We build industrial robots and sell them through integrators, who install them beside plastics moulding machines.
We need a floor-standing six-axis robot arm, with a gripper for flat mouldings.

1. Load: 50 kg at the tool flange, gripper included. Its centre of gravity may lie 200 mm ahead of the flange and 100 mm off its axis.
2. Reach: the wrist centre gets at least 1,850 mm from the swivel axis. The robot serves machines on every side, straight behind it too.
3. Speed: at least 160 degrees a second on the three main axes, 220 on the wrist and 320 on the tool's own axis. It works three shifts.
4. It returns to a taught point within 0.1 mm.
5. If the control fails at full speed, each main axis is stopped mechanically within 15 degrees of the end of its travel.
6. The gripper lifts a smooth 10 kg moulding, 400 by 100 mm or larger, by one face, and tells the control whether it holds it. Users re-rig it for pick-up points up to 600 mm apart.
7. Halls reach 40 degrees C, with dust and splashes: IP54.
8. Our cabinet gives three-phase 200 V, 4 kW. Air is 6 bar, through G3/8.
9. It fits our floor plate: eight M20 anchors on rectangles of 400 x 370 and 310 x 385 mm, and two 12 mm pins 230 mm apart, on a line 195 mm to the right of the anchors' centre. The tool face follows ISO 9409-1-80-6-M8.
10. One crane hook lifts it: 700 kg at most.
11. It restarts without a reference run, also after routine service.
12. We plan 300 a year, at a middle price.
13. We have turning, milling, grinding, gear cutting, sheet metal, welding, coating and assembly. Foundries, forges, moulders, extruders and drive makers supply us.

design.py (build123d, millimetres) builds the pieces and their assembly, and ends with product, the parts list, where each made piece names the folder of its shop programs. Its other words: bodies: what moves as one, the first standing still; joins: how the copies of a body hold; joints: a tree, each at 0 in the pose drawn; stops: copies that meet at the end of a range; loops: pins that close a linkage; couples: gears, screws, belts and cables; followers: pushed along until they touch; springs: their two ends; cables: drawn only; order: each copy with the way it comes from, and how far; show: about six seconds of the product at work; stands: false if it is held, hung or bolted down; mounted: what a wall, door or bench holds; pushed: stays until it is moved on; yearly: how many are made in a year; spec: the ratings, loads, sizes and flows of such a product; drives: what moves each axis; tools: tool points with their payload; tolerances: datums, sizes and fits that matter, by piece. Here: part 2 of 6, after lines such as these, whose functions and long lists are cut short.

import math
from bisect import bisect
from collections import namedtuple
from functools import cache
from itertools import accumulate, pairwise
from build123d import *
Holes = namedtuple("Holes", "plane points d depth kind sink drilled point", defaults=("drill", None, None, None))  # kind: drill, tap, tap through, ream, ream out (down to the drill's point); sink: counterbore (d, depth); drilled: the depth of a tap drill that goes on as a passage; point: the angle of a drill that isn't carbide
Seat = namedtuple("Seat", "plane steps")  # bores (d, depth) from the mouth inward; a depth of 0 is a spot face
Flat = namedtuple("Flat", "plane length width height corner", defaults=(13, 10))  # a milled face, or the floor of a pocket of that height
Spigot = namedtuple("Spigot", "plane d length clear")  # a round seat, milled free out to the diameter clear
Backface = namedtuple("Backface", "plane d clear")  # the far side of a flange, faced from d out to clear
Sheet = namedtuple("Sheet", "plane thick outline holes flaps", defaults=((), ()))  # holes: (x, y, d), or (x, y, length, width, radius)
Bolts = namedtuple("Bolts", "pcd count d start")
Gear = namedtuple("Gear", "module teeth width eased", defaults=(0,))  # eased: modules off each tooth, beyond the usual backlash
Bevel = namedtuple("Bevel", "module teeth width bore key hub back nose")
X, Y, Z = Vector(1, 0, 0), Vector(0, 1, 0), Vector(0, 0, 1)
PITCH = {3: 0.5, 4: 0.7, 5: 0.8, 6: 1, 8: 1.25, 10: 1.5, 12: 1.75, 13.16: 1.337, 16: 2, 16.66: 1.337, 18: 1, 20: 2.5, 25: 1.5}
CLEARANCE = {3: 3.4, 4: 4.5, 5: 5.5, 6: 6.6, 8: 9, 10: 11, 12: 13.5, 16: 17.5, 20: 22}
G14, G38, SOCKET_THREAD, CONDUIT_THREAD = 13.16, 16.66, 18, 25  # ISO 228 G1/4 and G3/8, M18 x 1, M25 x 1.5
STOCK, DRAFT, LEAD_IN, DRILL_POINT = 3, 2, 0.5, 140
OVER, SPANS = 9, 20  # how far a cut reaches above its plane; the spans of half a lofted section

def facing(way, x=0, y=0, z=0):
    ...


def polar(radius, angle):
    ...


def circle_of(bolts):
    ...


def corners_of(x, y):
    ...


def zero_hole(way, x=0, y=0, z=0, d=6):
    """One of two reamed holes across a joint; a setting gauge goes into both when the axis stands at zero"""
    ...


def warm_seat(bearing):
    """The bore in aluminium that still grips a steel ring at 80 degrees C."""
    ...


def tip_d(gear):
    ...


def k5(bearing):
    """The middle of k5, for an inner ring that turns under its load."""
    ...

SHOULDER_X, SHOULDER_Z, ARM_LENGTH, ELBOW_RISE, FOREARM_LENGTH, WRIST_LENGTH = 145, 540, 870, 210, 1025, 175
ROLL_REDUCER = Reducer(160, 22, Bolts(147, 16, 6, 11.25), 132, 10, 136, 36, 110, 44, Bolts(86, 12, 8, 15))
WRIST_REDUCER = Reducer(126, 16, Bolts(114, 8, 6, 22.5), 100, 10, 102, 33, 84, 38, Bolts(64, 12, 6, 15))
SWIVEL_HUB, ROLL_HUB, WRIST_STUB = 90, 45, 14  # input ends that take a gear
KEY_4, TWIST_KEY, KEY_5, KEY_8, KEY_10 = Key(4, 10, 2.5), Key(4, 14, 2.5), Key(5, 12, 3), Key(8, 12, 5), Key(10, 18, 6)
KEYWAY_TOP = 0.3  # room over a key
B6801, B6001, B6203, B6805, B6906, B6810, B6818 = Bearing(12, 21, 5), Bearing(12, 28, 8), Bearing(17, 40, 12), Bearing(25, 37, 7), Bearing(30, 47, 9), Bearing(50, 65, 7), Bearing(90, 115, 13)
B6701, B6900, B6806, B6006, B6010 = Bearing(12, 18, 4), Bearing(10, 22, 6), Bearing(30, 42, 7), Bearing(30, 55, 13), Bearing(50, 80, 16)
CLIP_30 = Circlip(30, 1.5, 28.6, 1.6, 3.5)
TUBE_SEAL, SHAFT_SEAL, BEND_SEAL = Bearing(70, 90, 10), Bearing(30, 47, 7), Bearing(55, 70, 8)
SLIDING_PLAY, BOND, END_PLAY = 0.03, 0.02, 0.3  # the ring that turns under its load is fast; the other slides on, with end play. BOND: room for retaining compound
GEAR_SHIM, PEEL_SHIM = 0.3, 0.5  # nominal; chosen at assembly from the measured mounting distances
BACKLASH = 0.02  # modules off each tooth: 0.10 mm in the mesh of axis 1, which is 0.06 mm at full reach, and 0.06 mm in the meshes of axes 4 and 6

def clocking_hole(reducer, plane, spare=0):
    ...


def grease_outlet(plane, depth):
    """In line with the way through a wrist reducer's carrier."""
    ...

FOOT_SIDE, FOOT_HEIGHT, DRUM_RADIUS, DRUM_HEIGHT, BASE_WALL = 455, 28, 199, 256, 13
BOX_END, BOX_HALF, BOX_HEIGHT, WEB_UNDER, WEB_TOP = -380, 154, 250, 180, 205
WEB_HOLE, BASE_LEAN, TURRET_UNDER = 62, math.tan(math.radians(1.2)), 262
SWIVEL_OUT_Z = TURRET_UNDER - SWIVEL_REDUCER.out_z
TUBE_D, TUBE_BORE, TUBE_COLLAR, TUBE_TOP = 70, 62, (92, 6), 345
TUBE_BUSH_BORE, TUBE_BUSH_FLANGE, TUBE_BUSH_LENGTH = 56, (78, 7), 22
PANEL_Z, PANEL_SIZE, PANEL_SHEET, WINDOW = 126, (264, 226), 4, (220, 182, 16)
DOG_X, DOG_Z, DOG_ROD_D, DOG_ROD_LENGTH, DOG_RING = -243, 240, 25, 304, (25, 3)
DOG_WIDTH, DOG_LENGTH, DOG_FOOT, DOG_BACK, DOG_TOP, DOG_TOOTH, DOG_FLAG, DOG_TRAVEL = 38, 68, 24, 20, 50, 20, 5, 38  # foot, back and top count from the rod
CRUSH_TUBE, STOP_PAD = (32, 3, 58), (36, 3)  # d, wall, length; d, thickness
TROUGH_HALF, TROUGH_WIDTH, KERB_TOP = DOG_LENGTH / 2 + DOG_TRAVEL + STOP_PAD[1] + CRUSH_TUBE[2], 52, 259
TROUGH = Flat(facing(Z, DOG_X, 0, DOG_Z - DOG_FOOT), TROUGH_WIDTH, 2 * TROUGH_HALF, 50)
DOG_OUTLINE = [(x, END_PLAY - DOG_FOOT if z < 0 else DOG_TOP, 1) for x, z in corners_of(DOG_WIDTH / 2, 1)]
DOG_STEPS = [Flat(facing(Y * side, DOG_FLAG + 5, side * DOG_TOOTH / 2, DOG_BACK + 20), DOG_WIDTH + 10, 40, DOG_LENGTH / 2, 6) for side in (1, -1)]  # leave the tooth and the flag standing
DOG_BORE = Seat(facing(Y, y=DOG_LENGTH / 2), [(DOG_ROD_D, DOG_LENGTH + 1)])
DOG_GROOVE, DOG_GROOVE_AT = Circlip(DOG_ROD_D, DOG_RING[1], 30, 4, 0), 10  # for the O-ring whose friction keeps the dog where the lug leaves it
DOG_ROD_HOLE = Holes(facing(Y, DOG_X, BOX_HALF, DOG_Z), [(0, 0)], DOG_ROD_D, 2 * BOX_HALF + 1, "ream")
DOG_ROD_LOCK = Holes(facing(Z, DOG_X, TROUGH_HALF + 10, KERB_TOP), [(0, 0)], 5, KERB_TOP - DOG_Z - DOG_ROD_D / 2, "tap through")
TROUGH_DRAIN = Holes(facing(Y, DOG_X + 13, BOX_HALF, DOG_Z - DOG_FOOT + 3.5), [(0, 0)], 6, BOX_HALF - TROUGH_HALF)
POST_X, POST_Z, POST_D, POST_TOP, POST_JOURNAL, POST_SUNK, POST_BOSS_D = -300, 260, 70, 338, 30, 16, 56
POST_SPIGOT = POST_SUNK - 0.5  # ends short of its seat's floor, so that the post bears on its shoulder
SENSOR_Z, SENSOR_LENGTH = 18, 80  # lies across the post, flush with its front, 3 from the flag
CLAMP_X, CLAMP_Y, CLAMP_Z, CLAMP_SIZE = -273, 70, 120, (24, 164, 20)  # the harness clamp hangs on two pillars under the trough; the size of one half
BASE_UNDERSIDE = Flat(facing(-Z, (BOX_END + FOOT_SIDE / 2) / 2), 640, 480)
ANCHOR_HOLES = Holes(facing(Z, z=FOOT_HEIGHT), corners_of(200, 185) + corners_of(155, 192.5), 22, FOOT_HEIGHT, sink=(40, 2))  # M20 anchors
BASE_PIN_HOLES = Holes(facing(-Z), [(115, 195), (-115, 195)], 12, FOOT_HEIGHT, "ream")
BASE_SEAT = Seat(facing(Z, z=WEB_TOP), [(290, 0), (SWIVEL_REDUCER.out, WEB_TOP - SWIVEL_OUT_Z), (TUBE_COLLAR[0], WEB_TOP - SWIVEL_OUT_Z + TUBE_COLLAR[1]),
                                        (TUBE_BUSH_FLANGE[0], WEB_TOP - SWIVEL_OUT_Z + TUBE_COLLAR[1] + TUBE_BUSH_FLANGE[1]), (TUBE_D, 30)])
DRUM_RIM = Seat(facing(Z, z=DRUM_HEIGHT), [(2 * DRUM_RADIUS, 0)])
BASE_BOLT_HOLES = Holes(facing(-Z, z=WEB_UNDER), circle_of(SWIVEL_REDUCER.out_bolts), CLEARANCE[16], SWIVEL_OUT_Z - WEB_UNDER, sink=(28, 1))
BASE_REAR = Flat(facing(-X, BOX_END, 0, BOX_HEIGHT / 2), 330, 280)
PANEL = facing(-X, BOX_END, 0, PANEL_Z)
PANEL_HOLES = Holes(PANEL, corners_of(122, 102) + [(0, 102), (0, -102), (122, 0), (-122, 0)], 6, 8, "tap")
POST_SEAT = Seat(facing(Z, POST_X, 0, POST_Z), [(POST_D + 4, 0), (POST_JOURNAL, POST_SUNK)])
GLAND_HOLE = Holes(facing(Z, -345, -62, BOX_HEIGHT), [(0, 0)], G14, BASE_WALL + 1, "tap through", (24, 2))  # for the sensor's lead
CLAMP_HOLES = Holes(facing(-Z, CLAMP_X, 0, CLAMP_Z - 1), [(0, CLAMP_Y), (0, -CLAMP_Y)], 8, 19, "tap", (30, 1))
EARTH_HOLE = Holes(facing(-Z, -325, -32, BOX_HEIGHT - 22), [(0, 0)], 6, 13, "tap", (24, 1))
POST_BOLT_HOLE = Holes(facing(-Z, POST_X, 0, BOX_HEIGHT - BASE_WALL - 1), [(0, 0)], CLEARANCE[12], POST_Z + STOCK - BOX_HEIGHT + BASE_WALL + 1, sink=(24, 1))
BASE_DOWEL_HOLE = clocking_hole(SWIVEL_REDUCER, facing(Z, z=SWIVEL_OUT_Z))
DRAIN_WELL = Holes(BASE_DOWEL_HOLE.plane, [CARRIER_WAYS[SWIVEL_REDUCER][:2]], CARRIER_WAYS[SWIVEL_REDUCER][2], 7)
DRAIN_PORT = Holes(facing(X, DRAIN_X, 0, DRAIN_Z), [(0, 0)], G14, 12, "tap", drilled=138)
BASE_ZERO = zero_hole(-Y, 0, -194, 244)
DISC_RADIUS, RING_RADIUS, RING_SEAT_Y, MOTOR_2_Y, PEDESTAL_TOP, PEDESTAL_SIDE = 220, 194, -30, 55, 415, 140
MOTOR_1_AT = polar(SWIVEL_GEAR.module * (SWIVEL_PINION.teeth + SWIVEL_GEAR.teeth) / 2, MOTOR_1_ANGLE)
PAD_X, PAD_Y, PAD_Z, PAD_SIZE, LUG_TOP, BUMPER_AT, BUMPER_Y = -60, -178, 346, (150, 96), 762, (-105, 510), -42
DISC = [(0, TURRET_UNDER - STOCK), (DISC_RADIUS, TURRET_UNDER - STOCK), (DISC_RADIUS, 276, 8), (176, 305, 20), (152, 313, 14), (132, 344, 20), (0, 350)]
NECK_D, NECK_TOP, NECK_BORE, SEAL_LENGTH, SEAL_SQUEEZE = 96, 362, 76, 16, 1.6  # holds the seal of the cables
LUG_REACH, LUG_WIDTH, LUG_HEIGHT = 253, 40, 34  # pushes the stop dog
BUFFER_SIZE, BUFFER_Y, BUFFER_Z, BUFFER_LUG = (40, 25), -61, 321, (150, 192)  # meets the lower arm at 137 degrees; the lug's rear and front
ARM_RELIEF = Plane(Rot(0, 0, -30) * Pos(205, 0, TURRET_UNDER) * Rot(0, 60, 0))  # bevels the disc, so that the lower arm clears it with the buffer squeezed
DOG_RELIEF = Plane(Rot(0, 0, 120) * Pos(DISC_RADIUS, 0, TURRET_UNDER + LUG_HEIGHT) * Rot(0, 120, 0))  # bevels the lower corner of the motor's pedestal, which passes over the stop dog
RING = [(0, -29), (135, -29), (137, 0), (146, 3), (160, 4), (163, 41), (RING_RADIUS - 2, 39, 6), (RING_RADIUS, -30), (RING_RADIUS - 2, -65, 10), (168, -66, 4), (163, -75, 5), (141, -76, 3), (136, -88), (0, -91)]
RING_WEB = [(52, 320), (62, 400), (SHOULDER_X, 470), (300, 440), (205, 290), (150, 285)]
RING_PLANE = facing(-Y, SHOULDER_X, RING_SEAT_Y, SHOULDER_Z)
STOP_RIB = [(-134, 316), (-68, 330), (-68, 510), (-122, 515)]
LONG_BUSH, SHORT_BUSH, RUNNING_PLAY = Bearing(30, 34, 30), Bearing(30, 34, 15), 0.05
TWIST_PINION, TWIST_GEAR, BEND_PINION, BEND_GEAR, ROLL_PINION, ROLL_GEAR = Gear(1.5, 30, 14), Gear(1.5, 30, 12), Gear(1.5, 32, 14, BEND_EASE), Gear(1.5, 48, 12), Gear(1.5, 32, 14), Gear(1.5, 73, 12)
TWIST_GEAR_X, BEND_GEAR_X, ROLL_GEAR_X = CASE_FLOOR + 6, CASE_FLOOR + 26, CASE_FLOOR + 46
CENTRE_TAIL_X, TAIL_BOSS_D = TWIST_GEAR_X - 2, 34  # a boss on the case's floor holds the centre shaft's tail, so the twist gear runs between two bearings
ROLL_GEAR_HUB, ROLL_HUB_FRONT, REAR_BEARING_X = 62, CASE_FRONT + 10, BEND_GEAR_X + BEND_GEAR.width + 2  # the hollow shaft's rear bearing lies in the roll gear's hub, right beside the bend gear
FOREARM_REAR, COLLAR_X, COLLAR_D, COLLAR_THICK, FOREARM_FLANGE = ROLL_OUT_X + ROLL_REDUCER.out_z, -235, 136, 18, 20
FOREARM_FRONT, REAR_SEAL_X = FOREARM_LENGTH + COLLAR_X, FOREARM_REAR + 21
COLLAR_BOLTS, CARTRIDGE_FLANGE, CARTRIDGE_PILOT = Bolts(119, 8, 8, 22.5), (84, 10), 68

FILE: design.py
FOREARM_ROOM = [(0, FOREARM_REAR - 50), (63, FOREARM_REAR - 50), (63, FOREARM_REAR + 8), (19, FOREARM_REAR + 8), (19, FOREARM_REAR + 32, 3), (51, FOREARM_REAR + 36, 10), (46, 490), (41, FOREARM_FRONT - 70), (36, FOREARM_FRONT - 30), (36, FOREARM_FRONT + 50), (0, FOREARM_FRONT + 50)]
FOREARM_SEAT = Seat(facing(-Z, z=FOREARM_REAR), [(170, 0), (ROLL_REDUCER.pilot, 12.5), (SHAFT_SEAL.d, REAR_SEAL_X - FOREARM_REAR), (41, 38)])
FOREARM_HOLES = Holes(FOREARM_SEAT.plane, circle_of(ROLL_REDUCER.bolts), CLEARANCE[6], FOREARM_FLANGE + 3)
FLANGE_BACK, COLLAR_BACK = Backface(facing(Z, z=FOREARM_REAR + FOREARM_FLANGE), 126, 170), Backface(facing(-Z, z=FOREARM_FRONT - COLLAR_THICK), 103, 146)
COLLAR_SEAT = Seat(facing(Z, z=FOREARM_FRONT), [(146, 0), (CARTRIDGE_FLANGE[0], CARTRIDGE_FLANGE[1] / 2 + PEEL_SHIM)])
COLLAR_HOLES = Holes(COLLAR_SEAT.plane, circle_of(COLLAR_BOLTS), CLEARANCE[8], COLLAR_THICK + 3)
COLLAR_PIN_HOLE = Holes(COLLAR_SEAT.plane, [(COLLAR_BOLTS.pcd / 2, 0)], 8, 10, "ream")
ROLL_OUTLET = Holes(facing(X, ROLL_REDUCER.flange / 2, 0, FOREARM_REAR + 9.5), [(0, 0)], 6, 8, "tap", drilled=18)
FOREARM_ZERO = zero_hole(Y, 0, ROLL_REDUCER.flange / 2, FOREARM_REAR + FOREARM_FLANGE / 2)
BIG_BEVEL_PINION, BIG_BEVEL_GEAR, SMALL_BEVEL = Bevel(2, 28, 11, 30, KEY_5, 42, 50, (35, 3)), Bevel(2, 28, 11, WRIST_STUB, KEY_5, 30, 36, (20, 1)), Bevel(1.5, 22, 7, 12, KEY_4, 20, 27, (14.5, 1))
HOLLOW_D, HOLLOW_BORE, HOLLOW_REAR, HOLLOW_FRONT = k5(B6906), 17.5, BEND_GEAR_X - 5, FOREARM_LENGTH - SMALL_BEVEL.back
NOSE_BEARING_X = FOREARM_LENGTH - BIG_BEVEL_PINION.back - B6906.width
HOLLOW_CLIPS = [BEND_GEAR_X - 1 - CLIP_30.thick, REAR_BEARING_X + B6006.width, NOSE_BEARING_X - CLIP_30.thick]
HOLLOW_KEYS = [BEND_GEAR_X + BEND_GEAR.width / 2, FOREARM_LENGTH - 42]
HOLLOW_SEAT = B6801.d + BOND  # both rings of the centre shaft's bearings turn under their load: the inner is pressed on, the outer bonded
STEADY_SEAT, STEADY_DEPTH = B6701.d + BOND, 200  # two steady bearings leave the centre shaft spans of 363 at most: it whirls at 11000 rpm, and runs at 4200
STEADIES_AT = (HOLLOW_REAR + STEADY_DEPTH - B6701.width, HOLLOW_FRONT - STEADY_DEPTH)
HOLLOW_SHAFT = [(HOLLOW_SEAT / 2, HOLLOW_REAR, -0.3), (HOLLOW_D / 2, HOLLOW_REAR, -0.5), (HOLLOW_D / 2, HOLLOW_FRONT, -0.5),
                (HOLLOW_SEAT / 2, HOLLOW_FRONT, -0.3), (HOLLOW_SEAT / 2, HOLLOW_FRONT - B6801.width), (HOLLOW_BORE / 2, HOLLOW_FRONT - B6801.width, -0.6), (HOLLOW_BORE / 2, HOLLOW_REAR + B6801.width, -0.6), (HOLLOW_SEAT / 2, HOLLOW_REAR + B6801.width)]
CENTRE_D, CENTRE_REAR, CENTRE_FRONT = k5(B6801), CENTRE_TAIL_X - B6900.width, FOREARM_LENGTH - 13
CENTRE_SHAFT = [(0, CENTRE_REAR), (k5(B6900) / 2, CENTRE_REAR, -0.5), (k5(B6900) / 2, CENTRE_TAIL_X), (CENTRE_D / 2, CENTRE_TAIL_X, -0.3), (CENTRE_D / 2, CENTRE_FRONT, -0.5), (0, CENTRE_FRONT)]
CENTRE_LANDS = [(CENTRE_TAIL_X, HOLLOW_REAR + B6801.width + 1), *[(x - 2, x + B6701.width + 2) for x in STEADIES_AT], (HOLLOW_FRONT - B6801.width - 1, CENTRE_FRONT)]
CENTRE_RELIEFS = [(B6801.bore - SLIDING_PLAY, a[1], b[0]) for a, b in pairwise(CENTRE_LANDS)]  # between the seats the rings slide along: d, from, to
CENTRE_KEYS = [(TWIST_KEY, B6801.bore, TWIST_GEAR_X + 7), (KEY_4, B6801.bore, FOREARM_LENGTH - 20)]
CARTRIDGE_REAR, CARTRIDGE_NOSE, CARTRIDGE_RING_X, RING_SLOT = FOREARM_FRONT - CARTRIDGE_FLANGE[1] / 2, FOREARM_LENGTH - 44, FOREARM_FRONT + 15, 2.7
CARTRIDGE = [(SHAFT_SEAL.d / 2, CARTRIDGE_REAR, -1), (CARTRIDGE_FLANGE[0] / 2 - 0.04, CARTRIDGE_REAR, -0.5), (CARTRIDGE_FLANGE[0] / 2 - 0.04, CARTRIDGE_REAR + CARTRIDGE_FLANGE[1], -0.5), (CARTRIDGE_PILOT / 2 - 0.04, CARTRIDGE_REAR + CARTRIDGE_FLANGE[1]),
             (CARTRIDGE_PILOT / 2 - 0.04, FOREARM_FRONT + 36), (29, FOREARM_FRONT + 45), (29, CARTRIDGE_NOSE, -1), (B6906.d / 2, CARTRIDGE_NOSE, -0.5), (B6906.d / 2, NOSE_BEARING_X), (21, NOSE_BEARING_X), (21, CARTRIDGE_REAR + 8), (SHAFT_SEAL.d / 2, CARTRIDGE_REAR + 8)]

# ---------------------------------------------------------------- wrist; sizes count from its centre
BARREL_RADIUS, BEND_SEAT_Y, SIDE_Y, BODY_FACE_Y, HUB_GAP = 64, 47, -78, -38, 1.5  # the gap lies between two machined faces
HUB_FACE_Y = BODY_FACE_Y - HUB_GAP
BEND_BEARING_Y = HUB_FACE_Y - BEND_SEAL.width - 0.5  # a lip seal in the hub's mouth shuts the grease in
SPIGOT_END, HOUSING_TOP_Y = BEND_BEARING_Y - B6810.width, SIDE_Y - 33
SLEEVE_LENGTH = BODY_FACE_Y - BEND_BEARING_Y - END_PLAY
SEAL_SLEEVE = [(B6810.bore / 2, 0, -0.3), (BEND_SEAL.bore / 2, 0), (BEND_SEAL.bore / 2, SLEEVE_LENGTH, -1), (B6810.bore / 2, SLEEVE_LENGTH)]  # the lip runs on hard, ground steel
NECK_ROWS = [(-207, 50, 50), (-170, 51, 49), (-135, 51, 43), (-110, 49, 36), (-75, 42, 36), (-48, 36.5, 36), (-15, 36, 36)]  # along, half width, half height
NECK_COLLAR = [(0, COLLAR_X - 5.5), (29, COLLAR_X - 5.5), (COLLAR_D / 2, COLLAR_X - 2), (COLLAR_D / 2, COLLAR_X + COLLAR_THICK + 1.5, 2), (51.5, COLLAR_X + COLLAR_THICK + 3, 1.5), (51.5, NECK_ROWS[0][0] + 3, 1), (0, NECK_ROWS[0][0] + 5)]
WRIST_BARREL = [(0, SPIGOT_END - 4), (28, SPIGOT_END - STOCK), (29, BODY_FACE_Y - 3.5), (39, BODY_FACE_Y - 2, 1), (41, -24, 20), (BARREL_RADIUS, 26, 12), (BARREL_RADIUS, BEND_SEAT_Y + 2.5), (45, BEND_SEAT_Y + 5), (0, BEND_SEAT_Y + 5)]
NECK_ROOM = [(0, COLLAR_X - 45), (30.5, COLLAR_X - 45), (30.5, -195), (39, -182), (39, -160), (28.5, -125), (28.5, -10), (0, -10)]
BARREL_HOLLOW = [(0, -21), (30, -21, 8), (34, 0), (44, 30), (47, 39), (47, BEND_SEAT_Y + 40), (0, BEND_SEAT_Y + 40)]
NECK_SEAT = Seat(facing(-X, COLLAR_X), [(146, 0), (CARTRIDGE_FLANGE[0], CARTRIDGE_FLANGE[1] / 2), (CARTRIDGE_PILOT, 44)])
NECK_TUNNEL = Seat(facing(-X, -160), [(61, 142)])  # machined true round the cartridge's nose and the bevel pinion
NECK_GREASE_HOLE = Holes(facing(Y, -170, 51), [(0, 0)], 6, 12, "tap through", (12, 1))
WRIST_ZERO = zero_hole(Z, 0, 39, BARREL_RADIUS, 4)
NECK_HOLES = Holes(NECK_SEAT.plane, circle_of(COLLAR_BOLTS), 8, COLLAR_THICK + 3, "tap through")
NECK_PIN_HOLE = Holes(NECK_SEAT.plane, COLLAR_PIN_HOLE.points, 8, 10, "ream")
BEND_SEAT = Seat(facing(Y, y=BEND_SEAT_Y), [(138, 0), (WRIST_REDUCER.pilot, 11)])
BEND_SEAT_HOLES = Holes(BEND_SEAT.plane, circle_of(WRIST_REDUCER.bolts), 6, 12, "tap")
CROSS_SEAT = Seat(facing(-Y, y=SPIGOT_END), [(66, 0), (B6001.d, -SMALL_BEVEL.back - SPIGOT_END), (24, -19 - SPIGOT_END)])
WRIST_SPIGOT = Spigot(CROSS_SEAT.plane, B6810.bore - SLIDING_PLAY, BODY_FACE_Y - SPIGOT_END, 90)
CROSS_SPACER = (12.1, 16, 6)  # between the inner rings of the cross shaft's two bearings
CROSS_CLIP_Y = -SMALL_BEVEL.back - 2 * B6001.width - CROSS_SPACER[2]
TAIL_Y, TAIL_NECK, NECK_START = SIDE_Y - 20, 11.8, -SIDE_Y - 13  # the cross shaft's tail runs in the bend housing
CROSS_SHAFT = [(0, 13), (k5(B6001) / 2, 13, -0.5), (k5(B6001) / 2, NECK_START), (TAIL_NECK / 2, NECK_START), (TAIL_NECK / 2, -TAIL_Y),
               (k5(B6900) / 2, -TAIL_Y), (k5(B6900) / 2, B6900.width - TAIL_Y, -0.5), (0, B6900.width - TAIL_Y)]
CROSS_KEYS = (20, -SIDE_Y - 20)
HOUSING_FRONT, HOUSING_RADIUS, LOBE_RADIUS, SPUR_FLOOR, SPUR_X, CHEEK_Y, CHEEK_OUTSIDE, CHEEK_RADIUS = 104, 66, 47, 87, 90, 63, 99, 73
SIDE_SPUR, FLANGE_SPUR, TOOL_OUT_X = Gear(1.5, 48, 12), Gear(1.5, 56, 12), 155
TOOL_SEAT_X, BEND_OUT_Y = TOOL_OUT_X - WRIST_REDUCER.out_z, BEND_SEAT_Y + WRIST_REDUCER.out_z
HOUSING_WEDGE = [(66, 0), (68, 30), (82, 49), (94, 68), (HOUSING_FRONT + STOCK, 68), (HOUSING_FRONT + STOCK + 2, 0)]  # leaves room for the neck at full bend
HOUSING_OUTLINE = [(SIDE_Y, 0, LOBE_RADIUS), (0, 0, HOUSING_RADIUS), (CHEEK_Y - 14, -30, 14), (CHEEK_Y - 14, 30, 14), (0, 0, HOUSING_RADIUS)]
HOUSING_HUB = [(0, HUB_FACE_Y + 5.5), (42, HUB_FACE_Y + 2.5), (42, SIDE_Y + 10, 10), (33, HOUSING_TOP_Y - 2, 6), (0, HOUSING_TOP_Y - 4)]
HOUSING_ARM = [(0, 10), (27, 10), (29, 60, 20), (36, 85), (0, 85)]
HOUSING_FACE = Flat(facing(X, HOUSING_FRONT, -30), 210, 150)
HOUSING_SIDE = Flat(facing(Y, 88, CHEEK_Y), 60, 110)
SPUR_ROOMS = [Seat(facing(X, HOUSING_FRONT, y), [(tip_d(gear) + 3, HOUSING_FRONT - SPUR_FLOOR)]) for y, gear in ((0, FLANGE_SPUR), (SIDE_Y, SIDE_SPUR))]
SIDE_SEAT = Seat(facing(X, SPUR_FLOOR, SIDE_Y), [(B6203.d + 2.5, SPUR_FLOOR - SMALL_BEVEL.back - B6203.width - 2), (B6203.d + BOND, SPUR_FLOOR - SMALL_BEVEL.back), (36.5, SPUR_FLOOR - 8)])
SPUR_BEARING_X = SPUR_FLOOR - 6
SPUR_SEAT = Seat(facing(X, SPUR_FLOOR), [(B6805.d, SPUR_FLOOR - SPUR_BEARING_X + END_PLAY), (34.5, 7.5)])
HOUSING_SEAT = Seat(facing(Y, y=HUB_FACE_Y), [(92, 0), (BEND_SEAL.d, BEND_SEAL.width), (warm_seat(B6810), HUB_FACE_Y - SPIGOT_END), (60, HUB_FACE_Y - SPIGOT_END + 1), (44, HUB_FACE_Y - TAIL_Y),
                                             (B6900.d, HUB_FACE_Y - TAIL_Y + B6900.width + END_PLAY), (18, HUB_FACE_Y - TAIL_Y + B6900.width + 1.5)])
HOUSING_TOP = Seat(facing(-Y, y=HOUSING_TOP_Y), [(76, 0)])
BRACKET_HOLES = Holes(HOUSING_TOP.plane, [(-24, 13), (-24, -13)], 6, 10, "tap")
WRIST_GREASE_HOLE = Holes(HOUSING_TOP.plane, [(0, 17)], 6, 13, "tap through")
PLATE_SCREWS, PLATE_PINS = [(41, 41), (0, 58), (-62, 44), (-62, -44), (0, -58), (41, -41)], [(-44, 44), (-44, -44)]
HOUSING_HOLES = Holes(facing(X, HOUSING_FRONT), PLATE_SCREWS, 6, 11, "tap")
HOUSING_PIN_HOLES = Holes(HOUSING_HOLES.plane, PLATE_PINS, 5, 8, "ream")
CHEEK_SCREWS, CHEEK_PINS = [(92, -15), (92, 15), (76, -22), (76, 22)], [(92, -28), (92, 28)]  # the two dowels bear the peak torque of axis 5
CHEEK_TAPS = Holes(facing(Y, y=CHEEK_Y), CHEEK_SCREWS, 8, 14, "tap")
CHEEK_PIN_SEATS = Holes(CHEEK_TAPS.plane, CHEEK_PINS, 10, 15, "ream")
PLATE_THICK = TOOL_SEAT_X - HOUSING_FRONT
PLATE_BORE = Seat(facing(-Z), [(WRIST_REDUCER.pilot, PLATE_THICK + 6.5)])
RING_LEAD = (1.5, 30)  # depth and angle of the lead-in at the bore's front, for the O-ring on the reducer's pilot
PLATE_BEARING_SEAT = Seat(facing(-Z, SIDE_Y), [(B6001.d, B6001.width + END_PLAY), (22, B6001.width + 1.5)])
PLATE_HOLES = Holes(facing(Z, z=PLATE_THICK), PLATE_SCREWS, CLEARANCE[6], PLATE_THICK, sink=(11, 6.5))
PLATE_TAPS = Holes(facing(-Z), circle_of(WRIST_REDUCER.bolts), 6, PLATE_THICK, "tap through")
PLATE_PIN_HOLES = Holes(facing(-Z), PLATE_PINS, 5, 8, "ream")
CHEEK_OUTLINE = [(0, 0, CHEEK_RADIUS), (HOUSING_FRONT - 14, -26, 14), (HOUSING_FRONT - 14, 26, 14)]
CHEEK_FACE, CHEEK_BACK = Flat(facing(-Y, 16, CHEEK_Y), 200, 170), Flat(facing(Y, 16, CHEEK_OUTSIDE), 200, 170)
CHEEK_SEAT = Seat(facing(-Y, y=CHEEK_Y), [(132, BEND_OUT_Y - CHEEK_Y - 3), (WRIST_REDUCER.out, BEND_OUT_Y - CHEEK_Y)])
CHEEK_OUT_HOLES = Holes(facing(Y, y=CHEEK_OUTSIDE), circle_of(WRIST_REDUCER.out_bolts), CLEARANCE[6], CHEEK_OUTSIDE - BEND_OUT_Y, sink=(13, 6.5))
CHEEK_HOLES = Holes(CHEEK_OUT_HOLES.plane, CHEEK_SCREWS, CLEARANCE[8], CHEEK_OUTSIDE - CHEEK_Y, sink=(16, 10))
CHEEK_PIN_HOLES = Holes(CHEEK_SEAT.plane, CHEEK_PINS, 10, 16, "ream")
CHEEK_DOWEL_HOLE, CHEEK_OUTLET = clocking_hole(WRIST_REDUCER, facing(-Y, y=BEND_OUT_Y)), grease_outlet(CHEEK_OUT_HOLES.plane, CHEEK_OUTSIDE - BEND_OUT_Y)
CHEEK_ZERO, PLATE_ZERO = zero_hole(Z, 0, 90, CHEEK_RADIUS - 1, 4), zero_hole(X, CHEEK_Y, 0, PLATE_THICK / 2, 4)
SIDE_SHAFT = [(0, 13), (6, 13, -0.5), (6, SMALL_BEVEL.back), (k5(B6203) / 2, SMALL_BEVEL.back, -0.5), (k5(B6203) / 2, SMALL_BEVEL.back + B6203.width), (11, SMALL_BEVEL.back + B6203.width), (11, SPUR_X), (WRIST_STUB / 2, SPUR_X),
              (WRIST_STUB / 2, HOUSING_FRONT - 0.5, -0.3), (k5(B6001) / 2, HOUSING_FRONT - 0.5), (k5(B6001) / 2, HOUSING_FRONT + B6001.width, -0.5), (0, HOUSING_FRONT + B6001.width)]
SIDE_KEYS = [(KEY_4, B6001.bore, 20), (KEY_5, WRIST_STUB, SPUR_X + 6.5)]
# ISO 9409-1-80-6-M8
FLANGE_THICK, FLANGE_D, FLANGE_PILOT, TOOL_BOLTS = WRIST_LENGTH - TOOL_OUT_X, 100, 50, Bolts(80, 6, 8, 0)
TOOL_FLANGE = [(0, 0), (WRIST_REDUCER.out / 2, 0), (WRIST_REDUCER.out / 2, -3, -0.5), (FLANGE_D / 2, -3, -0.5), (FLANGE_D / 2, FLANGE_THICK, -0.5), (FLANGE_PILOT / 2, FLANGE_THICK, -0.5), (FLANGE_PILOT / 2, FLANGE_THICK - 6), (0, FLANGE_THICK - 6)]
FLANGE_FACE = facing(Z, z=FLANGE_THICK)
FLANGE_HOLES = Holes(FLANGE_FACE, circle_of(WRIST_REDUCER.out_bolts), CLEARANCE[6], FLANGE_THICK, sink=(10.5, 10))
TOOL_TAPS = Holes(FLANGE_FACE, circle_of(TOOL_BOLTS), 8, 14, "tap")
TOOL_PIN_HOLES = [Holes(FLANGE_FACE, [(0, 40)], 8, 14, "ream"), Holes(FLANGE_FACE, [(0, -40)], 6, 10, "ream")]
FLANGE_DOWEL_HOLE, FLANGE_OUTLET, FLANGE_ZERO = clocking_hole(WRIST_REDUCER, facing(-Z)), grease_outlet(facing(Z, z=TOOL_FLANGE[-1][1]), TOOL_FLANGE[-1][1]), zero_hole(X, FLANGE_D / 2, 0, 2, 4)
ELBOW_FITTING = (32, 23, 16)  # the conduit fitting's mouth, out and up from its seat, and the radius of its bend
HOSE_D, HOSE_EYE, COLLAR_EYE, WRIST_EYE, GUIDE_SHEET = 22, 32, -106, -73, 4
COLLAR_GUIDE = Sheet(facing(-X, COLLAR_X - COLLAR_THICK), GUIDE_SHEET, [(-62.2, 0, 52.7), (-39, 37, 3), (-75, 40, 10), (-128, 22, 18), (-128, -22, 18), (-75, -40, 10), (-39, -37, 3)], [(COLLAR_EYE, 0, HOSE_EYE), *[(*p, CLEARANCE[8]) for p in circle_of(COLLAR_BOLTS)[3:5]]])
WRIST_GUIDE = Sheet(HOUSING_TOP.plane, GUIDE_SHEET, [(-13, 23, 6), (-95, 22, 20), (-95, -22, 20), (-13, -23, 6)], [(WRIST_EYE, 0, HOSE_EYE), *[(*p, CLEARANCE[6]) for p in BRACKET_HOLES.points]])

# ---------------------------------------------------------------- gripper; x is the flange's axis, z is up
RAIL, SLOT, SLOT_LIP, SLOT_DEPTH, RAIL_CORE, RAIL_CAP = 40, 8.2, 4.3, 12.2, 6.8, 4  # profile 40 x 40, slot 8
CROSS_RAIL_LENGTH, UPRIGHT_LENGTH, UPRIGHT_Y, UPRIGHT_Z, INNER_RAIL_Z, TOP_RAIL_Z, BOTTOM_RAIL_Z = 660, 690, 270, -40, 170, 280, -325
GRIPPER_OUTLINE, GRIPPER_THICK, GRIPPER_RECESS = [(x, y, 12) for x, y in corners_of(68, 235)], 15, 4
CUP_HOLDER, CUP_PITCH, BRACKET_SIDE, BRACKET_WALL = (60, 30, 74), 140, 40, 6  # the holders slide in the bottom rail's rear slot, out to 300 from its middle
BRACKET_SCREW_HOLES = [Holes(plane, [(0, 0)], CLEARANCE[8], BRACKET_WALL) for plane in (facing(Z, 25, 0, BRACKET_WALL), facing(X, BRACKET_WALL, 0, RAIL / 2))]
GRIPPER_BACK = facing(-Z, z=-GRIPPER_RECESS)
GRIPPER_SEAT = Seat(GRIPPER_BACK, [(FLANGE_D + 0.05, GRIPPER_RECESS)])
GRIPPER_HOLES = Holes(GRIPPER_BACK, TOOL_TAPS.points + corners_of(45, INNER_RAIL_Z), CLEARANCE[8], GRIPPER_RECESS + GRIPPER_THICK)
GRIPPER_PIN_HOLE = Holes(facing(-Z), [(0, -40)], 8, 9, "ream")
GRIPPER_ACCESS = Holes(facing(-Z), FLANGE_OUTLET.points, 9, GRIPPER_THICK)  # to the flange's grease outlet
VALVES_AT, FILTER_AT, EJECTOR_AT, VALVE_SIZE, FILTER_SIZE, EJECTOR_SIZE = [(43, -212), (-43, -212)], (0, -212), (-8, 208), (36, 44, 34), (30, 60, 40), (46, 50, 46)
PNEUMATIC_HOLES = Holes(GRIPPER_BACK, [(x + side * 9, -z) for x, z in (*VALVES_AT, FILTER_AT, EJECTOR_AT) for side in (1, -1)], 4, 9, "tap")
SWITCH_PORT, SWITCH_SIZE = Holes(facing(Z, z=FILTER_SIZE[2]), [(0, -18)], 5, 7, "tap"), (16, 26)  # the vacuum switch, on the cups' side of the filter: d, height
CUP_HOLE = Holes(facing(-Z), [(0, 0)], G14, 12, "tap")
CUP_WAY = Holes(CUP_HOLE.plane, CUP_HOLE.points, 8, CUP_HOLDER[2])
CUP_PORT = Holes(facing(Z, z=CUP_HOLDER[2]), [(0, 0)], G14, 10, "tap")
CUP_HOLDER_HOLES = Holes(facing(-Y, 0, -CUP_HOLDER[1] / 2, CUP_HOLDER[2] - RAIL / 2), [(-20, 0), (20, 0)], CLEARANCE[8], CUP_HOLDER[1], sink=(14, 10))
CUP_HOLDER_RELIEF = Flat(facing(Y, y=CUP_HOLDER[1] / 2 - 1), 90, 2 * (CUP_HOLDER[2] - RAIL + 1))  # passes the brackets under the rail

# ---------------------------------------------------------------- connector plate
MAIN_PLUGS_AT, MAIN_PLUG_CUT, MAIN_PLUG_SCREWS = [(-84, 26), (-34, 26), (16, 26)], (35, 82, 3), corners_of(16, 51.5)  # size 16 B bulkhead housing
USER_SOCKET_AT, AIR_INLET_AT, BOARD_AT, BATTERY_AT = (-22, -66), (20, -66), (74, 18), (74, -40)
BOARD_SIZE, BOARD_THICK, BOARD_SCREWS, STANDOFF = (56, 72), 1.6, corners_of(23, 31), 12
BOARD_PLUG_Y = 20  # the battery plugs lie so far over the board's middle, the encoders' plug so far under it
BATTERY_SIZE, BATTERY_TAPS = (68, 30, 20), Holes(facing(-Z), [(-29, 0), (29, 0)], 4, 10, "tap")
BATTERY_SCREWS = [(BATTERY_AT[0] + x, BATTERY_AT[1]) for x, _ in BATTERY_TAPS.points]
CONNECTOR_PLATE = Sheet(PANEL, PANEL_SHEET, [(x, y, 6) for x, y in corners_of(PANEL_SIZE[0] / 2, PANEL_SIZE[1] / 2)], [
    *[(*p, CLEARANCE[6]) for p in PANEL_HOLES.points], *[(*p, *MAIN_PLUG_CUT) for p in MAIN_PLUGS_AT],
    *[(BOARD_AT[0] + x, BOARD_AT[1] + y, CLEARANCE[3]) for x, y in BOARD_SCREWS], *[(*p, CLEARANCE[4]) for p in BATTERY_SCREWS]])
MAIN_PLUG_TAPS = Holes(PANEL.offset(PANEL_SHEET), [(u + x, v + y) for u, v in MAIN_PLUGS_AT for x, y in MAIN_PLUG_SCREWS], 4, PANEL_SHEET, "tap through")
SOCKET_TAPS = Holes(MAIN_PLUG_TAPS.plane, [USER_SOCKET_AT, AIR_INLET_AT], SOCKET_THREAD, PANEL_SHEET, "tap through")
PANEL_EARTH = Holes(facing(X, BOX_END, -92, PANEL_Z + 66), [(0, 0)], 6, PANEL_SHEET, "tap through")
POST = [(0, -POST_SPIGOT), ((POST_JOURNAL - RUNNING_PLAY) / 2, -POST_SPIGOT, -1), ((POST_JOURNAL - RUNNING_PLAY) / 2, 0), (POST_D / 2, 0, -1), (POST_D / 2, POST_TOP - POST_Z, -8), (0, POST_TOP - POST_Z)]
SENSOR_HOLE = Holes(facing(-X, -POST_D / 2, 0, SENSOR_Z), [(0, 0)], SOCKET_THREAD, 26, "tap through", (30, 4))
SENSOR_WAY = Holes(facing(X, POST_D / 2, 0, SENSOR_Z), [(0, 0)], SOCKET_THREAD + 0.5, POST_D - SENSOR_HOLE.depth)
DOG_ROD = [(0, -DOG_ROD_LENGTH / 2), *[((DOG_ROD_D - RUNNING_PLAY) / 2, side * DOG_ROD_LENGTH / 2, -1) for side in (-1, 1)], (0, DOG_ROD_LENGTH / 2)]
POST_THREAD = Holes(facing(-Z, z=-POST_SPIGOT), [(0, 0)], 12, 16, "tap")
TUBE_BUSH = [(TUBE_BUSH_BORE / 2, -TUBE_BUSH_LENGTH, 5), (TUBE_D / 2 - 0.1, -TUBE_BUSH_LENGTH, -1), (TUBE_D / 2 - 0.1, -TUBE_BUSH_FLANGE[1]), (TUBE_BUSH_FLANGE[0] / 2 - 0.2, -TUBE_BUSH_FLANGE[1]), (TUBE_BUSH_FLANGE[0] / 2 - 0.2, 0), (TUBE_BUSH_BORE / 2, 0, 3)]
CABLE_TUBE = [(TUBE_BORE / 2, -TUBE_COLLAR[1], -1.5), (TUBE_COLLAR[0] / 2 - 0.05, -TUBE_COLLAR[1], -0.5), (TUBE_COLLAR[0] / 2 - 0.05, 0), (TUBE_D / 2, 0), (TUBE_D / 2, TUBE_TOP - SWIVEL_OUT_Z, -1.5), (TUBE_BORE / 2, TUBE_TOP - SWIVEL_OUT_Z, -1.5)]


# ================================================================ features
def outline(points):
    """A face through corners (x, y), (x, y, radius) or (x, y, -chamfer)."""
    spots, edges, runs = [Vector(*p[:2]) for p in points], [], []
    for k, (here, point) in enumerate(zip(spots, points)):
        size = point[2] if len(point) > 2 else 0
        back, on = (spots[k - 1] - here).normalized(), (spots[(k + 1) % len(spots)] - here).normalized()
        half = math.radians(back.get_angle(on)) / 2
        reach = size / math.tan(half) if size > 0 else -size
        runs.append((here + back * reach, here + (back + on).normalized() * (size / math.sin(half) - size) if size > 0 else None, here + on * reach))
    for (start, crown, end), following in zip(runs, runs[1:] + runs[:1]):
        if (end - start).length > 1e-6:
            edges.append(Edge.make_line(start, end) if crown is None else Edge.make_three_point_arc(start, crown, end))
        if (following[0] - end).length > 1e-6:
            edges.append(Edge.make_line(end, following[0]))
    face = Face(Wire(edges))
    return face if face.normal_at().Z > 0 else -face


def spin(profile, plane=Plane.XY, mode=Mode.ADD):
    """Revolves a profile about a plane's z."""
    revolve(Plane(plane.origin, x_dir=plane.x_dir, z_dir=-plane.y_dir) * outline(profile), Axis(plane.origin, plane.z_dir), mode=mode)


def sleeve(bore, d, start, end, edge=0):
    """The profile of a plain ring."""
    return [(bore / 2, start, -edge), (d / 2, start, -edge), (d / 2, end, -edge), (bore / 2, end, -edge)]


def drafted(face, plane, ahead, behind=0, draft=DRAFT, about=None):
    """Extrudes a face to each side of a parting plane, with draft."""
    for reach in filter(None, (ahead, -behind)):
        box, lean = face.bounding_box(), 2 * abs(reach) * math.tan(math.radians(draft))
        end = Pos(Z * reach) * face.scale(1 - lean / min(box.size.X, box.size.Y), about=about or box.center())
        add(Solid.make_loft([plane * face.outer_wire(), plane * end.outer_wire()], ruled=True))


def boss(plane, d, length, mode=Mode.ADD):
    """A drafted round boss that ends, with its stock, at a plane."""
    spin([(0, -length), (d / 2 + 0.06 * length, -length), (d / 2, STOCK), (0, STOCK)], plane, mode)


def hole_profile(holes):
    """Half a hole: counterbore, thread or bore, tap drill and drill point. Threads are drawn at their major diameter."""
    r, depth = holes.d / 2, holes.depth
    mouth = [(holes.sink[0] / 2, 3), (holes.sink[0] / 2, -holes.sink[1]), (r, -holes.sink[1])] if holes.sink else [(r, 1)]
    if holes.kind in ("drill", "tap through"):
        return [(0, mouth[0][1]), *mouth, (r, -depth - 2), (0, -depth - 2)]
    core, deep = pilot_drill(holes)
    return [(0, mouth[0][1]), *mouth, (r, -depth), (core / 2, -depth), (core / 2, -deep), (0, -deep - core / 2 / math.tan(math.radians((holes.point or DRILL_POINT) / 2)))]


def pilot_drill(holes):
    """Diameter and depth of the drill that goes before a tap or a reamer."""
    if "ream" in holes.kind:
        return holes.d - 0.2, holes.depth + (1.5 if holes.kind == "ream" else 0.3)
    return round((holes.d - PITCH[holes.d]) * 10 + 0.01) / 10, holes.drilled or holes.depth + 2.5 * PITCH[holes.d]


def has_lead_in(height):
    return height >= 3


def seat_profile(seat):
    points, top = [(0, OVER)], OVER
    for d, depth in seat.steps:
        mouth = min(top, 0)
        points += [(d / 2, top), (d / 2, -depth)] if not has_lead_in(depth + mouth) else [(d / 2 + LEAD_IN, top), *([(d / 2 + LEAD_IN, mouth)] if top > 0 else []), (d / 2, mouth - LEAD_IN), (d / 2, -depth)]
        top = -depth
    return points + [(0, top)]


def machine(*features):
    """Cuts faces, seats and holes out of the part that is being built."""
    for feature in features:
        if isinstance(feature, Flat):
            extrude(feature.plane * outline([(x, y, feature.corner) for x, y in corners_of(feature.length / 2, feature.width / 2)]), feature.height, mode=Mode.SUBTRACT)
        elif isinstance(feature, Spigot):
            r, clear = feature.d / 2, feature.clear / 2
            spin([(r - LEAD_IN - 1, 1), (clear, 1), (clear, -feature.length), (r, -feature.length), (r, -LEAD_IN)], feature.plane, Mode.SUBTRACT)
        elif isinstance(feature, Backface):
            spin(sleeve(feature.d, feature.clear, 0, 5), feature.plane, Mode.SUBTRACT)
        elif isinstance(feature, Seat):
            spin(seat_profile(feature), feature.plane, Mode.SUBTRACT)
        else:
            tool = Solid.revolve(Plane.XZ * outline(hole_profile(feature)), 360, Axis.Z)
            add([feature.plane.location * Pos(x, y) * tool for x, y in feature.points], mode=Mode.SUBTRACT)


def hull(*circles):
    """The outline round circles (x, y, radius) that follow each other anticlockwise."""
    normals = []
    for (x0, y0, r0), (x1, y1, r1) in zip(circles, circles[1:] + circles[:1]):
        normals.append(math.degrees(math.atan2(y1 - y0, x1 - x0) - math.acos((r0 - r1) / math.hypot(x1 - x0, y1 - y0))))
    arcs = [[Vector(x, y) + Vector(*polar(r, start + (end - start) % 360 * f)) for f in (0, 0.5, 1)] for (x, y, r), start, end in zip(circles, normals[-1:] + normals, normals)]
    return Face(Wire([edge for arc, following in zip(arcs, arcs[1:] + arcs[:1]) for edge in (Edge.make_three_point_arc(*arc), Edge.make_line(arc[2], following[0]))]))

def sheet_face(shape, holes):
    """A flat outline, or a disc of that diameter, with its holes."""
    disc = lambda x, y, d: Pos(x, y) * Face(Wire.make_circle(d / 2))
    cuts = [disc(*h) if len(h) == 3 else Pos(*h[:2]) * outline([(x, y, h[4]) for x, y in corners_of(h[2] / 2, h[3] / 2)]) for h in holes]
    return Face((outline(shape) if isinstance(shape, list) else disc(0, 0, shape)).outer_wire(), [cut.outer_wire() for cut in cuts])


def fold(sheet):
    """Builds a sheet and its flaps; each bend has an inner radius of one thickness."""
    t = sheet.thick
    extrude(sheet.plane * sheet_face(sheet.outline, sheet.holes), t, dir=sheet.plane.z_dir)
    for flap in sheet.flaps:
        start, run = Vector(*flap.start), Vector(*flap.end) - Vector(*flap.start)
        along, out, up = run.normalized(), run.normalized().cross(Z), Z * flap.side
        centre = start + Z * (t / 2) + up * (1.5 * t)
        edge = Face(Wire.make_polygon([start, start + run, start + run + Z * t, start + Z * t]))
        add(sheet.plane * Solid.revolve(edge, 90, Axis(centre, out.cross(up))))
        leg = Plane(centre + out * t, x_dir=along, z_dir=along.cross(up)) * sheet_face([(0, 0), *flap.outline, (run.length, 0)], flap.holes)
        add(sheet.plane * Solid.extrude(leg, out * t))


def groove(clip, at, outward=False):
    """Cuts the groove of a circlip that starts at z = at."""
    spare = (clip.slot - clip.thick) / 2
    spin(sleeve(*((clip.d - 2, clip.groove) if outward else (clip.groove, clip.d + 2)), at - spare, at + clip.thick + spare), mode=Mode.SUBTRACT)


def key_plane(key, d, at):
    """The floor of the keyway on the +x side of a shaft along z."""
    return Plane((d / 2 - key.sunk, 0, at), x_dir=Z, z_dir=X)


def key_outline(key):
    return hull((-(key.length - key.width) / 2, 0, key.width / 2), ((key.length - key.width) / 2, 0, key.width / 2))


def shaft_key(key, d, at, mode=Mode.SUBTRACT):
    """Cuts a shaft's keyway, or adds the key that a bought shaft comes with."""
    extrude(key_plane(key, d, at) * key_outline(key), key.width, dir=X, mode=mode)


def keyway_reach(key, d):
    return d / 2 - key.sunk + key.width + KEYWAY_TOP


def hub_keyway(key, d, start, end):
    extrude(Plane.XY.offset(start) * outline([(0, -key.width / 2), (keyway_reach(key, d), -key.width / 2), (keyway_reach(key, d), key.width / 2), (0, key.width / 2)]), end - start, dir=Z, mode=Mode.SUBTRACT)


def half_tooth(module, teeth, radius, eased=0):
    """Half the angle of a 20 degree involute tooth at a radius, in degrees."""
    involute, base = (lambda a: math.tan(a) - a), module * teeth / 2 * math.cos(math.radians(20))
    return math.degrees((math.pi / 2 - BACKLASH - eased) / teeth + involute(math.radians(20)) - involute(math.acos(min(base / radius, 1))))


def gear_face(gear):
    """A spur gear with a tooth on +x."""
    m, step = gear.module, 360 / gear.teeth
    pitch = m * gear.teeth / 2
    root, radii, edges = pitch - 1.25 * m, (pitch - 0.95 * m, pitch - 0.1 * m, pitch + m), []
    foot = half_tooth(m, gear.teeth, radii[0], gear.eased) + math.degrees(0.2 * m / root)
    for k in range(gear.teeth):
        rising, falling = ([Vector(*polar(r, k * step + side * half_tooth(m, gear.teeth, r, gear.eased))) for r in radii] for side in (-1, 1))
        feet = [Vector(*polar(root, k * step + a)) for a in (-foot, foot, step - foot)]
        edges += [Edge.make_line(feet[0], rising[0]), Edge.make_three_point_arc(*rising), Edge.make_line(rising[2], falling[2]),
                  Edge.make_three_point_arc(*falling[::-1]), Edge.make_line(falling[0], feet[1]), Edge.make_line(feet[1], feet[2])]
    return Face(Wire(edges))


def section(x, y0, y1, z0, z1, n, mid):
    """The outline across X at x: y0 to y1 wide at height mid, z0 to z1 high; n is 2 for an ellipse and 6 for nearly a square. Both halves lean in from mid."""
    y, half, edges = (y0 + y1) / 2, (y1 - y0) / 2, []
    for high in (z1 - mid, z0 - mid):
        lean = math.tan(math.radians(DRAFT + 0.5)) * abs(high)
        turns = [k * math.pi / 400 for k in range(401)]
        rise = [abs(math.sin(t)) ** (2 / n) if 0 < k < 400 else 0 for k, t in enumerate(turns)]
        fine = [Vector(x, y + (half - lean * r) * math.copysign(abs(math.cos(t)) ** (2 / n), math.cos(t)), mid + high * r) for t, r in zip(turns, rise)]
        run = [0, *accumulate((b - a).length for a, b in zip(fine, fine[1:]))]
        spots = [(bisect(run, s := run[-1] * k / SPANS) - 1, s) for k in range(1, SPANS)]
        points = [fine[0], *(fine[i] + (fine[i + 1] - fine[i]) * ((s - run[i]) / (run[i + 1] - run[i])) for i, s in spots), fine[-1]]
        ways = [Vector(0, -lean, way * high).normalized() * (run[-1] / SPANS) for way in (1, -1)]
        edges.append(Edge.make_spline(points, ways, parameters=list(range(SPANS + 1)), scale=False))
    return Wire(edges)


def row_at(rows, x):
    """The row at x, on curves that pass through the given rows and never overshoot them."""
    rates = [[(v - u) / (b[0] - a[0]) for u, v in zip(a, b)] for a, b in zip(rows, rows[1:])]
    slopes = [rates[0], *([2 * p * q / (p + q) if p * q > 0 else 0 for p, q in zip(a, b)] for a, b in zip(rates, rates[1:])), rates[-1]]
    k = min(bisect([row[0] for row in rows], x), len(rows) - 1) - 1
    h = rows[k + 1][0] - rows[k][0]
    t = (x - rows[k][0]) / h
    return [(1 + 2 * t) * (1 - t) ** 2 * a + t * (1 - t) ** 2 * h * p + t * t * (3 - 2 * t) * b + t * t * (t - 1) * h * q for a, b, p, q in zip(rows[k], rows[k + 1], slopes[k], slopes[k + 1])]


def lofted(rows, plane, wall=0, span=None, count=14):
    """A smooth solid through rows; with a wall, the room inside it."""
    start, end = span or (rows[0][0], rows[-1][0])
    rows = [row_at(rows, start + (end - start) * k / (count - 1)) for k in range(count)]
    return Solid.make_loft([plane * section(x, y0 + wall, y1 - wall, z0 + wall, z1 - wall, n, mid) for x, y0, y1, z0, z1, n, mid in rows])


# ================================================================ base
@cache
def base_body():
    with BuildPart() as body:
        with BuildSketch(Plane.XY.offset(-STOCK)):
            RectangleRounded(FOOT_SIDE, FOOT_SIDE, 30)
        extrude(amount=FOOT_HEIGHT + STOCK, taper=DRAFT)
        spin([(0, 5), (DRUM_RADIUS + 8, 5), (DRUM_RADIUS + 8, FOOT_HEIGHT), (DRUM_RADIUS, FOOT_HEIGHT, 7), (DRUM_RADIUS - BASE_LEAN * DRUM_HEIGHT, DRUM_HEIGHT + STOCK), (0, DRUM_HEIGHT + STOCK)])
        with BuildSketch(Plane.XY.offset(-STOCK)):
            with Locations(((BOX_END - 9 - 100) / 2, 0)):
                RectangleRounded(-BOX_END + 9 - 100, 2 * BOX_HALF + 10, 14)
        extrude(amount=BOX_HEIGHT + STOCK, taper=1.2)
        split(bisect_by=PANEL.offset(STOCK), keep=Keep.BOTTOM)
        boss(POST_SEAT.plane, POST_BOSS_D, 14)
        # the trough of the stop, with a kerb round it
        with BuildSketch(facing(Z, DOG_X, 0, BOX_HEIGHT - 1)):
            RectangleRounded(TROUGH_WIDTH + 2 * BASE_WALL, 2 * BOX_HALF - 2, 10)
        extrude(amount=KERB_TOP - BOX_HEIGHT + 1, taper=DRAFT)
        with BuildSketch(TROUGH.plane.offset(STOCK)):
            RectangleRounded(TROUGH.length - 2 * STOCK - 2, TROUGH.width - 2 * STOCK - 2, 7)
        extrude(amount=TROUGH.height, taper=-DRAFT, mode=Mode.SUBTRACT)
        # the well of the reducer
        spin([(0, WEB_TOP + STOCK), (143, WEB_TOP + STOCK), (146, WEB_TOP), (180, WEB_TOP, 6), (182, DRUM_HEIGHT + 5), (0, DRUM_HEIGHT + 5)], mode=Mode.SUBTRACT)
    return body.part


@cache
def base_room():
    """The rooms for the harness, the way up through the web, and the window behind the connector plate."""
    inner = DRUM_RADIUS - BASE_WALL
    with BuildPart() as room:
        for rear, half, height in ((BOX_END + 12, BOX_HALF - 8, BOX_HEIGHT - BASE_WALL - 1), (BOX_END + 60, BOX_HALF - 54, WEB_UNDER - 20)):
            with BuildSketch(Plane.XY.offset(-5)):
                with Locations(((rear - 100) / 2, 0)):
                    RectangleRounded(-rear - 100, 2 * half, 16)
            extrude(amount=height + 5, taper=1.5)
            if height > WEB_UNDER:
                spin([(0, -6), (DRUM_RADIUS, -6), (DRUM_RADIUS - BASE_LEAN * DRUM_HEIGHT, DRUM_HEIGHT), (0, DRUM_HEIGHT)], mode=Mode.SUBTRACT)
        spin([(0, -5), (inner, -5), (inner - BASE_LEAN * WEB_UNDER - 2, WEB_UNDER - 1, 12), (WEB_HOLE / 2, WEB_UNDER - 1), (WEB_HOLE / 2 - 2, WEB_TOP + 30), (0, WEB_TOP + 30)])
        with BuildSketch(PANEL.offset(12)):
            RectangleRounded(*WINDOW)
        extrude(amount=-36)
        spin([(0, 2), (7, 2), (8, -12), (0, -12)], EARTH_HOLE.plane, Mode.SUBTRACT)  # the boss of the earth screw
        with BuildSketch(TROUGH.plane.offset(-BASE_WALL)), Locations((10, 0)):  # the trough runs from wall to wall, and into the drum
            Rectangle(TROUGH_WIDTH + 2 * BASE_WALL + 20, 2 * BOX_HALF)
        extrude(amount=TROUGH.height, mode=Mode.SUBTRACT)
        for side in (1, -1):  # the pillars of the harness clamp
            spin([(0, CLAMP_Z - STOCK), (11, CLAMP_Z - STOCK), (15, BOX_HEIGHT), (0, BOX_HEIGHT)], facing(Z, CLAMP_X, side * CLAMP_Y), Mode.SUBTRACT)
    return room.part


def make_base():
    with BuildPart() as base:
        add(base_body())
        add(base_room(), mode=Mode.SUBTRACT)
        machine(BASE_UNDERSIDE, BASE_REAR, BASE_SEAT, DRUM_RIM, POST_SEAT, TROUGH, DOG_ROD_HOLE, DOG_ROD_LOCK, TROUGH_DRAIN)
        machine(ANCHOR_HOLES, BASE_PIN_HOLES, BASE_BOLT_HOLES, BASE_DOWEL_HOLE, POST_BOLT_HOLE, GLAND_HOLE, CLAMP_HOLES, PANEL_HOLES, EARTH_HOLE, DRAIN_WELL, DRAIN_PORT, BASE_ZERO)
    return base.part


def make_connector_plate():
    with BuildPart() as plate:
        fold(CONNECTOR_PLATE)
        machine(MAIN_PLUG_TAPS, SOCKET_TAPS, PANEL_EARTH)
    return plate.part


def make_battery_board():
    with BuildPart() as board:
        with BuildSketch():
            Rectangle(*BOARD_SIZE)
            with Locations(BOARD_SCREWS):
                Circle(1.6, mode=Mode.SUBTRACT)
        extrude(amount=BOARD_THICK)
    return board.part


def post_blank():
    with BuildPart() as blank:
        spin(POST)
    return blank.part


def make_switch_post():
    with BuildPart() as post:
        add(post_blank())
        machine(POST_THREAD, SENSOR_HOLE, SENSOR_WAY)
    return post.part


def make_stop_dog():
    with BuildPart() as dog:
        extrude(Plane.XZ * outline(DOG_OUTLINE), DOG_LENGTH / 2, both=True)
        machine(*DOG_STEPS, DOG_BORE)
        spin(sleeve(DOG_ROD_D - 2, DOG_GROOVE.groove, -DOG_GROOVE_AT - DOG_GROOVE.slot, -DOG_GROOVE_AT), DOG_BORE.plane, Mode.SUBTRACT)
    return dog.part


def make_dog_rod():
    with BuildPart() as rod:
        spin(DOG_ROD)
    return rod.part


def make_crush_tube():
    d, wall, length = CRUSH_TUBE
    with BuildPart() as tube:
        spin(sleeve(d - 2 * wall, d, 0, length))
    return tube.part


def make_tube_bush():
    with BuildPart() as bush:
        spin(TUBE_BUSH)
    return bush.part


def make_cable_tube():
    with BuildPart() as tube:
        spin(CABLE_TUBE)
    return tube.part


# ================================================================ turret
@cache
def turret_body():
    parting = Plane.XZ
    with BuildPart() as body:
        spin(DISC)
        split(bisect_by=ARM_RELIEF, keep=Keep.BOTTOM)
        drafted(outline([(170, TURRET_UNDER - STOCK), (LUG_REACH, TURRET_UNDER - STOCK), (LUG_REACH, TURRET_UNDER + LUG_HEIGHT, 4), (170, TURRET_UNDER + LUG_HEIGHT)]), parting, LUG_WIDTH / 2, LUG_WIDTH / 2)
        spin([(0, 340), (NECK_D / 2 + 1, 340), (NECK_D / 2, NECK_TOP, 3), (0, NECK_TOP)])
        spin(RING, RING_PLANE)
        drafted(outline(RING_WEB), parting, 28, 30)
        # lifting lug, the lug of the rear stop on its rib, and the lug of the forward stop
        drafted(outline([(SHOULDER_X - 40, 720), (SHOULDER_X + 40, 720), (SHOULDER_X + 30, LUG_TOP + 5, 4), (SHOULDER_X - 30, LUG_TOP + 5, 4)]), parting, 12, 32)
        drafted(hull((*BUMPER_AT, 31), (-2, 530, 44)), parting, -BUMPER_Y + STOCK, 14)
        drafted(outline(STOP_RIB), parting, 26, 10)
        for top, reach in ((358, 66), (BUFFER_Z + BUFFER_SIZE[0] / 2 + 4, BUFFER_SIZE[0] / 2 - BUFFER_Y)):
            drafted(outline([(BUFFER_LUG[0], 280), (BUFFER_LUG[1], 280), (BUFFER_LUG[1], top), (BUFFER_LUG[0], top)]), parting, reach)
        # pedestal of the swivel motor, and the pad of the balancer's cradle
        x, y = MOTOR_1_AT
        half = PEDESTAL_SIDE / 2
        with BuildPart():
            drafted(outline([(x - half - 2, 280), (x + half + 2, 280), (x + half + 2, PEDESTAL_TOP + 8, 5), (x - half - 2, PEDESTAL_TOP + 8, 5)]), parting.offset(half - y), 0, PEDESTAL_SIDE)
            split(bisect_by=DOG_RELIEF, keep=Keep.BOTTOM)
        drafted(outline([(PAD_X + a, PAD_Z + b, 12) for a, b in corners_of(PAD_SIZE[0] / 2 + 2, PAD_SIZE[1] / 2 + 2)]), parting.offset(112), -PAD_Y - 112 + STOCK)
    return body.part
